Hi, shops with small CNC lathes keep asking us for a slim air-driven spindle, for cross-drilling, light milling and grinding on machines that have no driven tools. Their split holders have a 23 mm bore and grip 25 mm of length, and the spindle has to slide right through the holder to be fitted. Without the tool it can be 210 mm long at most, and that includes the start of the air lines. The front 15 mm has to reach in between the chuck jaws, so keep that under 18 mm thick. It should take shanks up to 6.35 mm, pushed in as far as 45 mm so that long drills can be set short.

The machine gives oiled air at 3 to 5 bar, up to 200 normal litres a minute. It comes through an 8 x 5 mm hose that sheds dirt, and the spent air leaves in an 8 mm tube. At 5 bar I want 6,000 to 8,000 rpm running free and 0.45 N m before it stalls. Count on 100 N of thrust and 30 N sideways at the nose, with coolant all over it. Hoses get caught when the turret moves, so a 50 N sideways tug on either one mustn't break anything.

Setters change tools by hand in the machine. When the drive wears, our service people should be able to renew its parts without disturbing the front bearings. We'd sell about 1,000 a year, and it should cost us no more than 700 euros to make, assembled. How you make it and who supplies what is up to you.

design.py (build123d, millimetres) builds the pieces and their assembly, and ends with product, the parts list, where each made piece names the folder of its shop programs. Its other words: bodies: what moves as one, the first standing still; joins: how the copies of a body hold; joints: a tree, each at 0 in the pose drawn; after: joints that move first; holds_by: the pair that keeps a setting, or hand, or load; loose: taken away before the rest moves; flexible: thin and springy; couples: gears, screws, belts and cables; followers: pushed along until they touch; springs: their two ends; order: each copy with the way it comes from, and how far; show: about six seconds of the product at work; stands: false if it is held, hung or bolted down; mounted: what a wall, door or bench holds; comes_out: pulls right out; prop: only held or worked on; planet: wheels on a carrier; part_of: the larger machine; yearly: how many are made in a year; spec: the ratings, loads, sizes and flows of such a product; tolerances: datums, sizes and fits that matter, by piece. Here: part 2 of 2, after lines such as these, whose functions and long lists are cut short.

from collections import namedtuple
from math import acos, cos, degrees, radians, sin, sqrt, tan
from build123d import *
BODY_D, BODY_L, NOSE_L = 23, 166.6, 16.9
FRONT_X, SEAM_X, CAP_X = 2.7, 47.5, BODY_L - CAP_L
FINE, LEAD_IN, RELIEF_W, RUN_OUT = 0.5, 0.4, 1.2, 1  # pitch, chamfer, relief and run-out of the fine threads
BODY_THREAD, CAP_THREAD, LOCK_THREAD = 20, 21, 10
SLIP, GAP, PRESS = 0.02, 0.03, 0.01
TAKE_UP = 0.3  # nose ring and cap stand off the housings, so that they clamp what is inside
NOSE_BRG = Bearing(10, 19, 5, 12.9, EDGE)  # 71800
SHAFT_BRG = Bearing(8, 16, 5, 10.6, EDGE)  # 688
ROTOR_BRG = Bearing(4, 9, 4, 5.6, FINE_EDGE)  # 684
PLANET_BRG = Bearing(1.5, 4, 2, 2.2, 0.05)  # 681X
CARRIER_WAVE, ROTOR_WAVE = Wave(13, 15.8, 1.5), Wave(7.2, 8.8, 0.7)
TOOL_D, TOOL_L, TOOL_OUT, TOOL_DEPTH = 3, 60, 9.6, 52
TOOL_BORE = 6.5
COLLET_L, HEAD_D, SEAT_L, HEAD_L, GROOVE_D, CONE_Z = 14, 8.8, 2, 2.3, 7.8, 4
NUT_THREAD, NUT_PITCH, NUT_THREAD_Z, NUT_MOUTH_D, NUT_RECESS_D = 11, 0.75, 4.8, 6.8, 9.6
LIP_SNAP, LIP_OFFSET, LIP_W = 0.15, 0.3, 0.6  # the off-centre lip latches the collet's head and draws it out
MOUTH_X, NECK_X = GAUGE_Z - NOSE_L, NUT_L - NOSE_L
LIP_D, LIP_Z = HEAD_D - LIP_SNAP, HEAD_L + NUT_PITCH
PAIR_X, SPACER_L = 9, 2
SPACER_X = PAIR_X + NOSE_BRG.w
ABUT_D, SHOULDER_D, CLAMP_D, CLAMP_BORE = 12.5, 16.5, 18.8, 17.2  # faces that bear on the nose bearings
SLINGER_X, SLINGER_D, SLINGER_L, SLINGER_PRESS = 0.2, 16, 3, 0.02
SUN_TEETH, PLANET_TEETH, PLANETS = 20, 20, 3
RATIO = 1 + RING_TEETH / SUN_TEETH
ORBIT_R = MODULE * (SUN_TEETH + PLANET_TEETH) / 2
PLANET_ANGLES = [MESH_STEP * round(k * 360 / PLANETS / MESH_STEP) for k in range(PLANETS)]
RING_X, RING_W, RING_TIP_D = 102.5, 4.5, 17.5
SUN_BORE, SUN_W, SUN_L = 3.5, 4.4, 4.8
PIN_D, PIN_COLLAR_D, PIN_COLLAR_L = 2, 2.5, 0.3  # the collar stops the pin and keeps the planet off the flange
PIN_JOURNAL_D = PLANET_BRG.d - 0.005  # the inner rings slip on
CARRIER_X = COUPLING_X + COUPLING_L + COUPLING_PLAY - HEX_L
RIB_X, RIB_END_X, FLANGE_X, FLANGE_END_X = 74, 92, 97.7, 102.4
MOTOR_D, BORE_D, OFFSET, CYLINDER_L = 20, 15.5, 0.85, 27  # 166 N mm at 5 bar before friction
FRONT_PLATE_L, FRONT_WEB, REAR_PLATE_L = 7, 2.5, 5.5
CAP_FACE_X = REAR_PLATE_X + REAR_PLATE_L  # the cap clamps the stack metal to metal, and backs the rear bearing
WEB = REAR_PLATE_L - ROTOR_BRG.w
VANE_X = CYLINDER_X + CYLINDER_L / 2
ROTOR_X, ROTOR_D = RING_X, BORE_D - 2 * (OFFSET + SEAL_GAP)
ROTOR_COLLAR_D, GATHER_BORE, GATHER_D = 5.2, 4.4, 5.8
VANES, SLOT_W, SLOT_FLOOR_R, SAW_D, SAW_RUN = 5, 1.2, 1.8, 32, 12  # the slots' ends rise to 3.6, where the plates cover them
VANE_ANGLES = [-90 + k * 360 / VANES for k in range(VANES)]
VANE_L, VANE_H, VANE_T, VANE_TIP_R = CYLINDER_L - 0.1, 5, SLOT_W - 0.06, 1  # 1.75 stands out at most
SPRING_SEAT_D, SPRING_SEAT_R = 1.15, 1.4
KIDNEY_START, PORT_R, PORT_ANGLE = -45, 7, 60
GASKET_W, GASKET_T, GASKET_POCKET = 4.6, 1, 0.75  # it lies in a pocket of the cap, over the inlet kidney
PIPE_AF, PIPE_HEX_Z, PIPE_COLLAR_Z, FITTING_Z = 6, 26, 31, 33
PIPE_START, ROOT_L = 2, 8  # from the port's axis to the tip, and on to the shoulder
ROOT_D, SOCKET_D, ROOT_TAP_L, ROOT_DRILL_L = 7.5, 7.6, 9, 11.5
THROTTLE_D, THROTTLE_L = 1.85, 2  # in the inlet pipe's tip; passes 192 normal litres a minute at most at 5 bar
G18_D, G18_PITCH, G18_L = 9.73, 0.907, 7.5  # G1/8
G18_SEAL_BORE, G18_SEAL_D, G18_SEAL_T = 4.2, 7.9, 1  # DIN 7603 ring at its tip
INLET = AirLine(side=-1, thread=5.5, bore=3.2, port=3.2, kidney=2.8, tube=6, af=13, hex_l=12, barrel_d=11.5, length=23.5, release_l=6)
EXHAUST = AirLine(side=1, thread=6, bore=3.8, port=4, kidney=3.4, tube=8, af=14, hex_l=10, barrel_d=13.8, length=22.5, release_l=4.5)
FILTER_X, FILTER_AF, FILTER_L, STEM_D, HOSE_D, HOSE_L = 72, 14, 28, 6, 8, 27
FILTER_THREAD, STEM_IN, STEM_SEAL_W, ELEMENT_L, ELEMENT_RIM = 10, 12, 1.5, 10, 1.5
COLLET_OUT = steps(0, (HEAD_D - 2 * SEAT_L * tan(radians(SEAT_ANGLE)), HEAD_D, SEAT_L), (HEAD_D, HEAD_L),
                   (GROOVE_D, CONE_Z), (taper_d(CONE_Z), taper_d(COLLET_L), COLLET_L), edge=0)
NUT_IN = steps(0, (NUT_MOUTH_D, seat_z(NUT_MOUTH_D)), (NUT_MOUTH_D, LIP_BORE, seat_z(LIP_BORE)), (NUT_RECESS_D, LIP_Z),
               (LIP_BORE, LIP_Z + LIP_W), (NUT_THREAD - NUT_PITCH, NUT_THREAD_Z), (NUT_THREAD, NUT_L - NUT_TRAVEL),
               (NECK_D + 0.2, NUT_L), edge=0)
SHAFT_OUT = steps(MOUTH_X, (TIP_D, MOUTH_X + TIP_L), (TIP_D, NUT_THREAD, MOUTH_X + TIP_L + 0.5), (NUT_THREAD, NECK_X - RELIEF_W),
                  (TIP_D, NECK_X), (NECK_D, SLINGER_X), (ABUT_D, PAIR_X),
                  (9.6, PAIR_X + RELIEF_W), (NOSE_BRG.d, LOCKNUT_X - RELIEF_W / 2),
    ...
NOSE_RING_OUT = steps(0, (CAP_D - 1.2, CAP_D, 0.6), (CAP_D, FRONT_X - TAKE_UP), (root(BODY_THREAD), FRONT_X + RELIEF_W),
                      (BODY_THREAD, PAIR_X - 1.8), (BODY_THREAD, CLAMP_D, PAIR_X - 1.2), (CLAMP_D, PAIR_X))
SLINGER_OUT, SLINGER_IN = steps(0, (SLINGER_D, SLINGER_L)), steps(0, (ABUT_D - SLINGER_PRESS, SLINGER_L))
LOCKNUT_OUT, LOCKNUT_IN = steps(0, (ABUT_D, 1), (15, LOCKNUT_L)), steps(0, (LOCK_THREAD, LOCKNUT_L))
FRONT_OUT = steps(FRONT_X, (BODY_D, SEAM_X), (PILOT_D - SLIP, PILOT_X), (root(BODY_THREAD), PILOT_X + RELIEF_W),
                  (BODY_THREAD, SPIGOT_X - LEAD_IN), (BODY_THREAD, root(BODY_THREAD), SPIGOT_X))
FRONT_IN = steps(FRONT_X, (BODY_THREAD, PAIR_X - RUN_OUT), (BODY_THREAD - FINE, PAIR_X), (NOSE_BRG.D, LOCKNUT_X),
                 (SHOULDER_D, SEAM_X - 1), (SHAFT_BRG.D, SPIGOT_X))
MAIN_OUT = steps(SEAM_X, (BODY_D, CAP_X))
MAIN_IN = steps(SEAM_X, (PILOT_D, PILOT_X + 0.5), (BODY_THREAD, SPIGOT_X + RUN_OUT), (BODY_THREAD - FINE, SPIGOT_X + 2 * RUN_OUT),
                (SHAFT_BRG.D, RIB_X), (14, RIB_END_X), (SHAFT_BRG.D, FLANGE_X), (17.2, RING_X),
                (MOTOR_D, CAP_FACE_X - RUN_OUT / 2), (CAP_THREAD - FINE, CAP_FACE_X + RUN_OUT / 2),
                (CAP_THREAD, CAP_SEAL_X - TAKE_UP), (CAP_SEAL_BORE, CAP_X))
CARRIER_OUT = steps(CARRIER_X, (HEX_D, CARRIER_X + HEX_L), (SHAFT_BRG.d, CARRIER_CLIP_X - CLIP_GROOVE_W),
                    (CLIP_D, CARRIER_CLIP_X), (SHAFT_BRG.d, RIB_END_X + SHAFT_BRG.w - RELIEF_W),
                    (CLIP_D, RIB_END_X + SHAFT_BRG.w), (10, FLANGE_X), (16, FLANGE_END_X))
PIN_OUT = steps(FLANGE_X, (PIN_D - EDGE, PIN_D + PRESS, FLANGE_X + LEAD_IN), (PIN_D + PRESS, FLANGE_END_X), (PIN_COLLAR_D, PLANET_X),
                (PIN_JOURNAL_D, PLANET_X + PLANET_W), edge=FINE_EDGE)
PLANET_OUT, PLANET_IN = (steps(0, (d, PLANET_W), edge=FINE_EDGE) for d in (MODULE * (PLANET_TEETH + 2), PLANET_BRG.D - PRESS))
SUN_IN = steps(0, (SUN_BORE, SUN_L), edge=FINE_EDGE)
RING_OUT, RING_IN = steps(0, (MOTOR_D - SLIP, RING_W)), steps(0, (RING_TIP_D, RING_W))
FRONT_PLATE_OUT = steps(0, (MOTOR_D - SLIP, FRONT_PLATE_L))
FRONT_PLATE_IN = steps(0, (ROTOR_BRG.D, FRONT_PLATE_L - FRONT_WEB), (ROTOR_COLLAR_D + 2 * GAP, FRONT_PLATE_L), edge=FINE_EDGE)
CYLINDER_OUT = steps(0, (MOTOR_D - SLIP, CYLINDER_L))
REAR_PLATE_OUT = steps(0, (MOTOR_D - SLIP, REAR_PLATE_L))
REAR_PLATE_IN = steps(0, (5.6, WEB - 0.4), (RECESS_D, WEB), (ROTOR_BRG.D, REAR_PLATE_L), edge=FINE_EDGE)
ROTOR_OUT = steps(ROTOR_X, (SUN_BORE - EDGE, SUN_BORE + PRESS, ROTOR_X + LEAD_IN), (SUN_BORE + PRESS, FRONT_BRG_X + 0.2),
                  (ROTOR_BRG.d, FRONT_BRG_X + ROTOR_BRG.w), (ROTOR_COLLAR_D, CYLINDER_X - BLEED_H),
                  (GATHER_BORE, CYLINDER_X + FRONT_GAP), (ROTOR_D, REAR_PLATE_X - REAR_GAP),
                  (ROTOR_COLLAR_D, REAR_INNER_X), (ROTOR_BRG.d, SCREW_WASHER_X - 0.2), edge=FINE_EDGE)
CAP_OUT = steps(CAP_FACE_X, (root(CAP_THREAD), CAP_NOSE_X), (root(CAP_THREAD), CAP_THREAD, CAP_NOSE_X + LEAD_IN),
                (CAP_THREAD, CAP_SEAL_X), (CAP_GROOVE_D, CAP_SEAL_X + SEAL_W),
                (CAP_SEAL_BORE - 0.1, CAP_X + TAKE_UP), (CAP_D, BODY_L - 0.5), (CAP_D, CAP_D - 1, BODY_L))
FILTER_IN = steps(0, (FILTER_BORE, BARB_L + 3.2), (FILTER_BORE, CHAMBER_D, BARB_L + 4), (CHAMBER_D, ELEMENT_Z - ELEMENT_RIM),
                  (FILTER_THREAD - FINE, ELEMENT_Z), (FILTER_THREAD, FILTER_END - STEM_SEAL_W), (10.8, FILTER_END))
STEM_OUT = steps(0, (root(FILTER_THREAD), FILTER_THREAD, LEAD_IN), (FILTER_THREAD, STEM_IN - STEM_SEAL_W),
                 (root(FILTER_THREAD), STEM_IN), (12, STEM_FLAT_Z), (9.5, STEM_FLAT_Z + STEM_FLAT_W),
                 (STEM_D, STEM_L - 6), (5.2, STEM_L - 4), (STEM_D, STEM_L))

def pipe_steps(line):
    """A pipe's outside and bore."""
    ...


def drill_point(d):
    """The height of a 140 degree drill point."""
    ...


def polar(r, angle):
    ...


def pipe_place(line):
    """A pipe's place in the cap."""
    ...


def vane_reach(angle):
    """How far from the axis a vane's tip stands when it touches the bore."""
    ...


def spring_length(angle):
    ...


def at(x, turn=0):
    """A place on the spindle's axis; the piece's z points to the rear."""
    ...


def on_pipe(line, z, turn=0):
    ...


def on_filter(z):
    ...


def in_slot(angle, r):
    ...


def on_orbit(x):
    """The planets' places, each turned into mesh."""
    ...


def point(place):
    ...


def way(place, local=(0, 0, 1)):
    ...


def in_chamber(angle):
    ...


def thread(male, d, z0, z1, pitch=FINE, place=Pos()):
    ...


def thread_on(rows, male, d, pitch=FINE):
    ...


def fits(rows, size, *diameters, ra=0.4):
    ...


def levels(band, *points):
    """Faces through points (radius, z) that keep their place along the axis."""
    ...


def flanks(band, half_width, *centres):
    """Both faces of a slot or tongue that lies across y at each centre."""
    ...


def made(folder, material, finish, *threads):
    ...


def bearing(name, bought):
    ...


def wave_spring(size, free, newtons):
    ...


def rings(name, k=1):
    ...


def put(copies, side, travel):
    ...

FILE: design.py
def air_line(name, line):
    unit = f"push-in fitting, G1/8 female, for {line.tube} mm tube, 10 bar"
    return {
        f"{name} pipe": made(f"{name.lower()}_pipe", HOUSING_STEEL, "stainless steel",
                             thread(True, line.thread, 0, ROOT_L - RELIEF_W), thread(True, G18_D, FITTING_Z, FITTING_Z + G18_L, G18_PITCH)),
        f"{name} fitting": {"bought": unit, "finish": "nickel", "material": "brass C360",
                            "threads": [thread(False, G18_D, 0, G18_L + G18_SEAL_T, G18_PITCH)]},
        f"{name} release ring": {"bought": unit, "finish": "#1c6fc0 plastic", "material": "acetal (POM)"}}


def fit_line(name, line, k):
    """The fitting is tightened against the pipe's hexagon before the pipe goes into the cap."""
    out = way(on_pipe(line, 0))
    return [{"group": name, "steps": [{"put": [f"{name} pipe-1"]}, put(f"Pipe O-ring-{k}", [-v for v in out], 10),
                                      put(f"Sealing washer-{k}", out, 5), put([f"{name} fitting-1", f"{name} release ring-1"], out, 10)]},
            put(f"@{name}", out, 20)]


def fit_planet(k):
    return [{"group": f"planet {k}", "steps": [{"put": [f"Planet-{k}"]}, put(rings("Planet bearing", k), FORE, 5),
                                               put(rings("Planet bearing", k + PLANETS), AFT, 5)]},
            put(f"@planet {k}", AFT, 6)]


JOURNAL = [-0.003, 0.001]  # a light push fit: thin rings pass interference on to their raceways
OPEN_TURNS = 2  # the nut runs free for one turn, then its lip draws the collet
FORE, AFT = [-1, 0, 0], [1, 0, 0]
HOUSING_STEEL = "stainless steel 420"
NITRIDING_STEEL, ALLOY_STEEL = "nitriding steel 31CrMoV9", "alloy steel 42CrMo4"
ROTOR_BEARING = "ball bearing 684 ZZ P5, 4 x 9 x 4, clearance MC4"
PLANET_NOS, VANE_NOS = range(1, PLANETS + 1), range(1, VANES + 1)
SLOTS = [Pos(Z=VANE_X - ROTOR_X + SAW_RUN / 4) * Rot(Z=angle) for angle in VANE_ANGLES]
SPRINGS = ["Vane spring bottom-1", "Vane spring side-1", "Vane spring top-1", "Vane spring top-2", "Vane spring side-2"]

product = {
    "name": "Air motor spindle, 23 mm, 4:1",
    "yearly": 1000,
    "pieces": {
        "Main housing": made("main_housing", HOUSING_STEEL, "stainless steel",
                             thread_on(MAIN_IN, False, BODY_THREAD), thread_on(MAIN_IN, False, CAP_THREAD)),
        "Front housing": made("front_housing", HOUSING_STEEL, "stainless steel",
                              thread_on(FRONT_IN, False, BODY_THREAD), thread_on(FRONT_OUT, True, BODY_THREAD)),
        "Nose ring": made("nose_ring", ALLOY_STEEL, "dark grey steel", thread_on(NOSE_RING_OUT, True, BODY_THREAD)),
        "Spindle shaft": made("spindle_shaft", "stainless steel 420", "stainless steel", thread_on(SHAFT_OUT, True, NUT_THREAD, NUT_PITCH),
                              thread_on(SHAFT_OUT[::-1], True, LOCK_THREAD)),
        "Collet": made("collet", ALLOY_STEEL, "steel"),
        "Collet nut": made("collet_nut", "stainless steel 420", "stainless steel", thread_on(NUT_IN, False, NUT_THREAD, NUT_PITCH)),
        "Tool blank": {"bought": "ground carbide tool blank 3 x 60", "finish": "steel", "material": "tungsten carbide", "prop": True},
        "Slinger": made("slinger", "stainless steel 303", "stainless steel"),
        **bearing("Nose bearing", "angular contact ball bearing 71800 C 2RZ P4, 10 x 19 x 5, sealed, matched back to back"),
        "Inner spacer": made("inner_spacer", "bearing steel 100Cr6", "steel"),
        "Outer spacer": made("outer_spacer", "bearing steel 100Cr6", "steel"),
        "Locknut": made("locknut", ALLOY_STEEL, "blackened steel", thread_on(LOCKNUT_IN, False, LOCK_THREAD)),
        **bearing("Shaft bearing", "BEARING 688"),
        "Circlip": {"bought": "circlip DIN 471 8 x 0.8", "finish": "blackened steel", "material": "spring steel", "flexible": True},
        "Coupling": made("coupling", ALLOY_STEEL, "steel"),
        "Carrier": made("carrier", ALLOY_STEEL, "steel"),
        "Carrier wave spring": wave_spring(CARRIER_WAVE, free=2.5, newtons=15),
        "Planet pin": made("planet_pin", "bearing steel 100Cr6", "steel"),
        "Planet": made("planet", NITRIDING_STEEL, "steel"),
        **bearing("Planet bearing", "ball bearing 681X ZZ P5, 1.5 x 4 x 2, clearance MC4"),
        "Sun": made("sun", NITRIDING_STEEL, "steel"),
        "Ring gear": made("ring_gear", NITRIDING_STEEL, "steel"),
        "Thrust washer": made("thrust_washer", "spring steel", "steel"),
        "Front plate": made("front_plate", NITRIDING_STEEL, "steel"),
        "Rotor wave spring": wave_spring(ROTOR_WAVE, free=1.3, newtons=10),
        **bearing("Front rotor bearing", ROTOR_BEARING),
        "Cylinder": made("cylinder", NITRIDING_STEEL, "steel"),
        "Rotor": made("rotor", NITRIDING_STEEL, "steel"),
        "Vane": made("vane", "phenolic laminate", "#5a3a22 plastic"),
        # One spring, listed at its three fitted lengths
        **{f"Vane spring {place}": made(f"vane_spring_{place}", "stainless steel 304", "stainless steel") for place in ("bottom", "side", "top")},
        "Rear plate": made("rear_plate", NITRIDING_STEEL, "steel"),
        **bearing("Rear rotor bearing", ROTOR_BEARING),
        "Rotor washer": made("rotor_washer", "spring steel", "steel"),
        "Rotor screw": {"bought": "ISO4762 M2x4"},
        "Alignment pin": {"bought": "spring pin ISO 8752 1.5 x 12", "finish": "blackened steel", "material": "spring steel"},
        "Front plate pin": {"bought": "spring pin ISO 8752 1.5 x 8", "finish": "blackened steel", "material": "spring steel"},
        "Gasket": made("gasket", "rubber NBR", "black rubber"),
        "Cap O-ring": {"bought": "ORING 19x1", "material": "rubber NBR"},
        "Rear cap": made("rear_cap", "aluminium 6061-T6", "black anodised", thread_on(CAP_OUT, True, CAP_THREAD),
                         *[thread(False, line.thread, ROOT_L, ROOT_L - ROOT_TAP_L, place=pipe_place(line)) for line in (INLET, EXHAUST)]),
        **air_line("Inlet", INLET),
        **air_line("Exhaust", EXHAUST),
        "Pipe O-ring": {"bought": "ORING 6x1", "material": "rubber NBR"},
        "Sealing washer": {"bought": "nylon sealing washer DIN 7603 A 4 x 8 x 1", "finish": "white plastic", "material": "PA6"},
        "Filter body": made("filter_body", "aluminium 6061-T6", "black anodised", thread_on(FILTER_IN, False, FILTER_THREAD)),
        "Filter stem": made("filter_stem", "stainless steel 303", "stainless steel", thread_on(STEM_OUT, True, FILTER_THREAD)),
        "Filter element": {"bought": "sintered bronze filter thimble 6.5 x 10, 40 um", "finish": "bronze", "material": "sintered bronze"},
        "Element O-ring": {"bought": "ORING 7x1", "material": "rubber NBR"},
        "Filter O-ring": {"bought": "ORING 9x1", "material": "rubber NBR"},
        # The first 27 mm of the 2 m supply hose
        "Hose": {"bought": "braided polyurethane push-on hose 8 x 5", "finish": "light grey plastic", "material": "rubber PU"},
    },
    "bodies": {
        "frame": ["Main housing-1"],
        "rotor": ["Rotor-1", "Sun-1", "Front rotor bearing inner-1", "Rear rotor bearing inner-1", "Rotor washer-1", "Rotor screw-1", *SPRINGS],
        # Shaft and carrier run in bearings of their own, and the coupling floats between them
        "spindle": ["Spindle shaft-1", "Slinger-1", "Nose bearing inner-1", "Nose bearing inner-2", "Inner spacer-1", "Locknut-1",
                    *[f"Shaft bearing inner-{k}" for k in (1, 2, 3)], "Circlip-1", "Circlip-2", "Coupling-1", "Carrier-1",
                    *[f"Planet pin-{k}" for k in PLANET_NOS], *[f"Planet bearing inner-{k + row}" for k in PLANET_NOS for row in (0, PLANETS)]],
        "chuck": ["Collet nut-1", "Collet-1"],  # the nut turns on the collet and draws it only after a free turn
        "tool": ["Tool blank-1"],
        "filter joint": ["Filter body-1", "Filter stem-1", "Filter element-1", "Element O-ring-1", "Filter O-ring-1", "Hose-1"],
        **{f"planet {k}": [f"Planet-{k}", f"Planet bearing outer-{k}", f"Planet bearing outer-{k + PLANETS}"] for k in PLANET_NOS},
        **{f"vane {k}": [f"Vane-{k}"] for k in VANE_NOS},
    },
    "joins": [
        ["Ring gear-1", "Main housing-1", "glue"],  # retaining compound; the cap clamps it too
        ["Sun-1", "Rotor-1", "press"],
        ["Slinger-1", "Spindle shaft-1", "press"],
        ["Collet-1", "Collet nut-1", "snap"],
        ["Front plate pin-1", "Front plate-1", "press"],
        ["Alignment pin-1", "Rear plate-1", "press"],
        *[[f"{end} rotor bearing inner-1", "Rotor-1", "press"] for end in ("Front", "Rear")],
        *[[ring, "Spindle shaft-1", "press"] for ring in ("Nose bearing inner-1", "Nose bearing inner-2", "Shaft bearing inner-1")],
        *[[f"Shaft bearing inner-{k}", "Carrier-1", "press"] for k in (2, 3)],
        ["Hose-1", "Filter body-1", "press"],  # stretched over the barbs
        *[[f"{name} fitting-1", f"{name} pipe-1", "glue"] for name in ("Inlet", "Exhaust")],  # thread sealant
        ["Rotor screw-1", "Rotor-1", "glue"],  # thread lock
        ["Locknut-1", "Spindle shaft-1", "glue"],  # thread lock
        ["Nose ring-1", "Front housing-1", "glue"],  # thread lock
        *[[f"Planet pin-{k}", "Carrier-1", "press"] for k in PLANET_NOS],
        *[[f"Planet bearing outer-{k + row}", f"Planet-{k}", "press"] for k in PLANET_NOS for row in (0, PLANETS)],
    ],
    "joints": [
        {"name": "motor", "type": "hinge", "on": "frame", "moves": "rotor", "at": point(at(VANE_X)), "axis": FORE},
        {"name": "spindle", "type": "hinge", "on": "frame", "moves": "spindle", "at": point(at(SPACER_X)), "axis": FORE},
        # At 0 the nut is tight on the 3 mm shank; it goes further only as a collet bends shut
        {"name": "nut", "type": "screw", "on": "spindle", "moves": "chuck", "at": point(at(MOUTH_X)), "axis": FORE,
         "pitch": NUT_PITCH, "range": [0, 7 * 360], "comes_out": True},
        {"name": "tool", "type": "slide", "on": "chuck", "moves": "tool", "at": point(at(MOUTH_X)), "axis": FORE,
         "range": [TOOL_L - TOOL_OUT - TOOL_DEPTH - drill_point(TOOL_BORE - TOOL_D) - OPEN_TURNS * NUT_PITCH, TOOL_L - TOOL_OUT + 1],
         "after": {"nut": OPEN_TURNS * 360}, "comes_out": True, "holds_by": ["Collet-1", "Tool blank-1"]},
        *[{"name": f"planet {k}", "type": "hinge", "on": "spindle", "moves": f"planet {k}", "at": point(place), "axis": FORE}
          for k, place in zip(PLANET_NOS, on_orbit(RING_X + RING_W / 2))],
        *[{"name": f"vane {k}", "type": "slide", "on": "rotor", "moves": f"vane {k}", "at": point(in_slot(angle, ROTOR_D / 2)),
           "axis": way(in_slot(angle, 0), (1, 0, 0)), "range": [vane_reach(end) - vane_reach(angle) for end in (-90, 90)]}
          for k, angle in zip(VANE_NOS, VANE_ANGLES)],
        {"name": "filter joint", "type": "slide", "on": "frame", "moves": "filter joint", "at": point(on_filter(FILTER_L)),
         "axis": [0, -1, 0], "range": [0, 30], "loose": True},
    ],
    "couples": [
        {"follows": "spindle", "drive": "motor", "ratio": 1 / RATIO, "between": ["Planet-1", "Sun-1"], "planet": True},
        *[{"follows": f"planet {k}", "drive": "motor", "ratio": -(1 - 1 / RATIO) * SUN_TEETH / PLANET_TEETH,
           "between": [f"Planet-{k}", "Sun-1"], "planet": True} for k in PLANET_NOS],
    ],
    "followers": [{"joint": f"vane {k}", "between": [f"Vane-{k}", "Cylinder-1"], "toward": 1} for k in VANE_NOS],
    "springs": [{"copy": spring, "from": ["rotor", point(in_slot(angle, SPRING_SEAT_R))],
                 "to": [f"vane {k}", point(in_slot(angle, SPRING_SEAT_R + spring_length(angle)))]}
                for k, angle, spring in zip(VANE_NOS, VANE_ANGLES, SPRINGS)],
    "order": [
        {"put": ["Main housing-1"]}, put("Ring gear-1", AFT, 55),
        {"group": "carrier", "steps": [
            {"put": ["Carrier-1"]}, put(rings("Shaft bearing", 3), FORE, 40), put([f"Planet pin-{k}" for k in PLANET_NOS], AFT, 10),
            *[step for k in PLANET_NOS for step in fit_planet(k)]]},
        put("@carrier", AFT, 100), put("Carrier wave spring-1", FORE, 30), put(rings("Shaft bearing", 2), FORE, 30),
        put("Circlip-2", FORE, 25), put("Thrust washer-1", AFT, 50),
        {"group": "motor", "steps": [
            {"put": ["Rotor-1"]}, put("Front plate-1", FORE, 15), put("Rotor wave spring-1", FORE, 12),
            put(rings("Front rotor bearing"), FORE, 12), put("Sun-1", FORE, 8),
            *[put(copy, way(in_slot(angle, 0), (1, 0, 0)), 12)
              for k, angle, spring in zip(VANE_NOS, VANE_ANGLES, SPRINGS) for copy in (spring, f"Vane-{k}")],
            put("Cylinder-1", AFT, 36), put("Front plate pin-1", FORE, 16), put("Rear plate-1", AFT, 10), put(rings("Rear rotor bearing"), AFT, 10),
            put("Rotor washer-1", AFT, 6), put("Rotor screw-1", AFT, 10), put("Alignment pin-1", AFT, 12),
            {"group": "cap", "steps": [{"put": ["Rear cap-1"]}, put("Gasket-1", FORE, 4), put("Cap O-ring-1", FORE, 8)]},
            put("@cap", AFT, 6)]},
        put("@motor", AFT, 55),  # the whole cartridge turns with the cap as this is screwed home
        put("Coupling-1", FORE, 20),
        {"group": "shaft", "steps": [
            {"put": ["Spindle shaft-1"]}, put("Slinger-1", AFT, 62), put("Nose ring-1", AFT, 62), put(rings("Nose bearing", 1), AFT, 55),
            put(["Inner spacer-1", "Outer spacer-1"], AFT, 50), put(rings("Nose bearing", 2), AFT, 50), put("Locknut-1", AFT, 45),
            put(rings("Shaft bearing", 1), AFT, 15), put("Circlip-1", AFT, 10)]},
        {"group": "head", "steps": [{"put": ["Front housing-1"]}, put("@shaft", FORE, 60)]},
        put("@head", FORE, 15),
        *fit_line("Inlet", INLET, 1), *fit_line("Exhaust", EXHAUST, 2),
        {"group": "chuck", "steps": [  # the collet snaps through the off-centre lip, and the seat then centres it
            {"put": ["Collet nut-1"]}, {"put": ["Collet-1"], "path": [[LIP_W, LIP_OFFSET, 0], [15, 0, 0]]}]},
        put("@chuck", FORE, 15), put("Tool blank-1", FORE, 32),
        {"group": "filter", "steps": [
            {"put": ["Filter body-1"]}, put("Filter element-1", AFT, 25), put("Element O-ring-1", AFT, 15),
            {"group": "stem", "steps": [{"put": ["Filter stem-1"]}, put("Filter O-ring-1", FORE, 10)]},
            put("@stem", AFT, 10), put("Hose-1", FORE, 18)]},
        put("@filter", [0, -1, 0], 30),
    ],
    "show": [{"move": {"nut": OPEN_TURNS * 360}, "seconds": 0.7}, {"move": {"tool": 28}, "seconds": 0.7}, {"move": {"tool": 0}, "seconds": 0.7},
             {"move": {"nut": 0}, "seconds": 0.7}, {"move": {"motor": 4320}, "seconds": 3.5, "steady": True}],
    "stands": False,
    "mounted": ["Main housing-1"],
    "part_of": "CNC lathe",
    "tolerances": {
        "Main housing": {"features": fits(MAIN_OUT, [-0.01, 0], BODY_D) + fits(MAIN_IN[2:], "H6", SHAFT_BRG.D, MOTOR_D)
                         + levels(0.05, (9.3, RING_X - SEAM_X), (11.1, CAP_X - SEAM_X))
                         + levels(0.1, (7.5, RIB_X - SEAM_X), (7.5, RIB_END_X - SEAM_X))},
        "Front housing": {"features": fits(FRONT_OUT, [-0.01, 0], BODY_D) + fits(FRONT_IN, "H6", NOSE_BRG.D, SHAFT_BRG.D)},
        "Inner spacer": {"datums": [[0, 5.6, 0]], "features": levels(0.001, (5.6, SPACER_L))},
        "Outer spacer": {"datums": [[0, 8.9, 0]], "features": levels(0.001, (8.9, SPACER_L))},
        "Rotor": {"features": fits(ROTOR_OUT, JOURNAL, ROTOR_BRG.d) + fits(ROTOR_OUT, "js5", SUN_BORE + PRESS)
                  + fits(ROTOR_OUT[:-2], "h6", ROTOR_COLLAR_D, ROTOR_D)
                  + levels(0.005, (5, ROTOR_OUT[-3].z0), (5, ROTOR_OUT[-3].z1), (2.3, ROTOR_OUT[-1].z0))
                  + flanks(0.01, SLOT_W / 2, *[slot * Pos(X=VANE_H) for slot in SLOTS])
                  + [{"at": point(slot * Pos(X=SLOT_FLOOR_R)), "place": 0.02} for slot in SLOTS]},
        "Sun": {"features": fits(SUN_IN, "JS5", SUN_BORE)},
        "Cylinder": {"features": fits(CYLINDER_OUT, "h5", MOTOR_D - SLIP) + levels(0.005, (9.2, CYLINDER_L))
                     + [{"at": [0, OFFSET + BORE_D / 2, CYLINDER_L / 2], "size": "H6", "position": 0.01, "ra": 0.4}]},
        "Front plate": {"features": fits(FRONT_PLATE_OUT, "h5", MOTOR_D - SLIP) + fits(FRONT_PLATE_IN, "H6", ROTOR_BRG.D, ROTOR_COLLAR_D + 2 * GAP)
                        + levels(0.02, (9.2, 0)), "datums": [[0, 9.2, FRONT_PLATE_L]]},
        "Rear plate": {"features": fits(REAR_PLATE_OUT, "h5", MOTOR_D - SLIP) + fits(REAR_PLATE_IN, "H6", ROTOR_BRG.D)
                       + levels(0.005, (4.2, WEB), (9.2, REAR_PLATE_L))},
        "Rear cap": {"features": levels(0.02, (9, 0), (10.8, CAP_X + TAKE_UP - CAP_FACE_X))
                     + [{"at": [-PORT_R, 0, GASKET_POCKET], "place": 0.02}]},
        "Carrier": {"features": fits(CARRIER_OUT, JOURNAL, SHAFT_BRG.d)
                    + [{"at": [*polar(ORBIT_R, angle), FLANGE_X - CARRIER_X + 1], "size": "JS7"} for angle in PLANET_ANGLES]},
        "Planet pin": {"features": fits(PIN_OUT, "js5", PIN_D + PRESS) + fits(PIN_OUT, "h5", PIN_JOURNAL_D)},
        "Planet": {"features": fits(PLANET_IN, "H5", PLANET_BRG.D - PRESS)},
        "Ring gear": {"features": fits(RING_OUT, "h5", MOTOR_D - SLIP) + levels(0.02, (9.6, RING_W))},
        "Spindle shaft": {"features": fits(SHAFT_OUT, JOURNAL, NOSE_BRG.d)[:1] + fits(SHAFT_OUT, JOURNAL, SHAFT_BRG.d)
                          + fits(SHAFT_OUT, "js5", ABUT_D)},
        "Slinger": {"features": fits(SLINGER_IN, "H6", ABUT_D - SLINGER_PRESS, ra=0.8)},
        "Collet": {"features": fits(COLLET_OUT, "js8", HEAD_D)},
        "Inlet pipe": {"features": fits(pipe_steps(INLET)[1], [-0.03, 0.03], THROTTLE_D, ra=1.6)},
        "Collet nut": {"features": [{"at": [LIP_OFFSET + LIP_D / 2, 0, LIP_Z + LIP_W / 2], "size": "JS10"}]},
        "Vane": {"features": [{"at": [-VANE_H / 2, VANE_L / 4, side * VANE_T / 2], "place": 0.02} for side in (-1, 1)]
                 + flanks(0.02, VANE_L / 2, Pos(X=-VANE_TIP_R)) + [{"at": [-VANE_H, SAW_RUN / 4, 0], "place": 0.02}]},
    },
    "spec": {
        "grams": 456, "rpm": 7200,  # without tool and filter joint; at the collet, running free without the throttle
        "mates": [["Inlet fitting-1", "push-in 6"], ["Exhaust fitting-1", "push-in 8"], ["Filter stem-1", "tube 6"]],
        # Torques at stall with the full 5 bar in the motor; they fall to nothing at the free speed.
        "work": [{"drive": "motor", "by": "fluid", "out": "spindle", "travel": 360 / RATIO, "newtons": 520, "rated": 137}],
        "loads": [{"on": "Collet nut-1", "newtons": 100, "way": AFT}, {"on": "Collet nut-1", "newtons": 30, "way": [0, 0, 1]},
                  {"joint": "spindle", "newton_metres": 0.52}, {"in": "Cylinder-1", "bar": 5}],
        # The vanes part the inlet side from the exhaust side and carry the air between them.
        "flows": [{"of": "air", "bar": 5, "in": point(on_pipe(INLET, FITTING_Z + G18_L)), "out": in_chamber(165)},
                  {"of": "air", "bar": 1, "in": in_chamber(20), "out": point(on_pipe(EXHAUST, FITTING_Z + G18_L))}],
    },
}
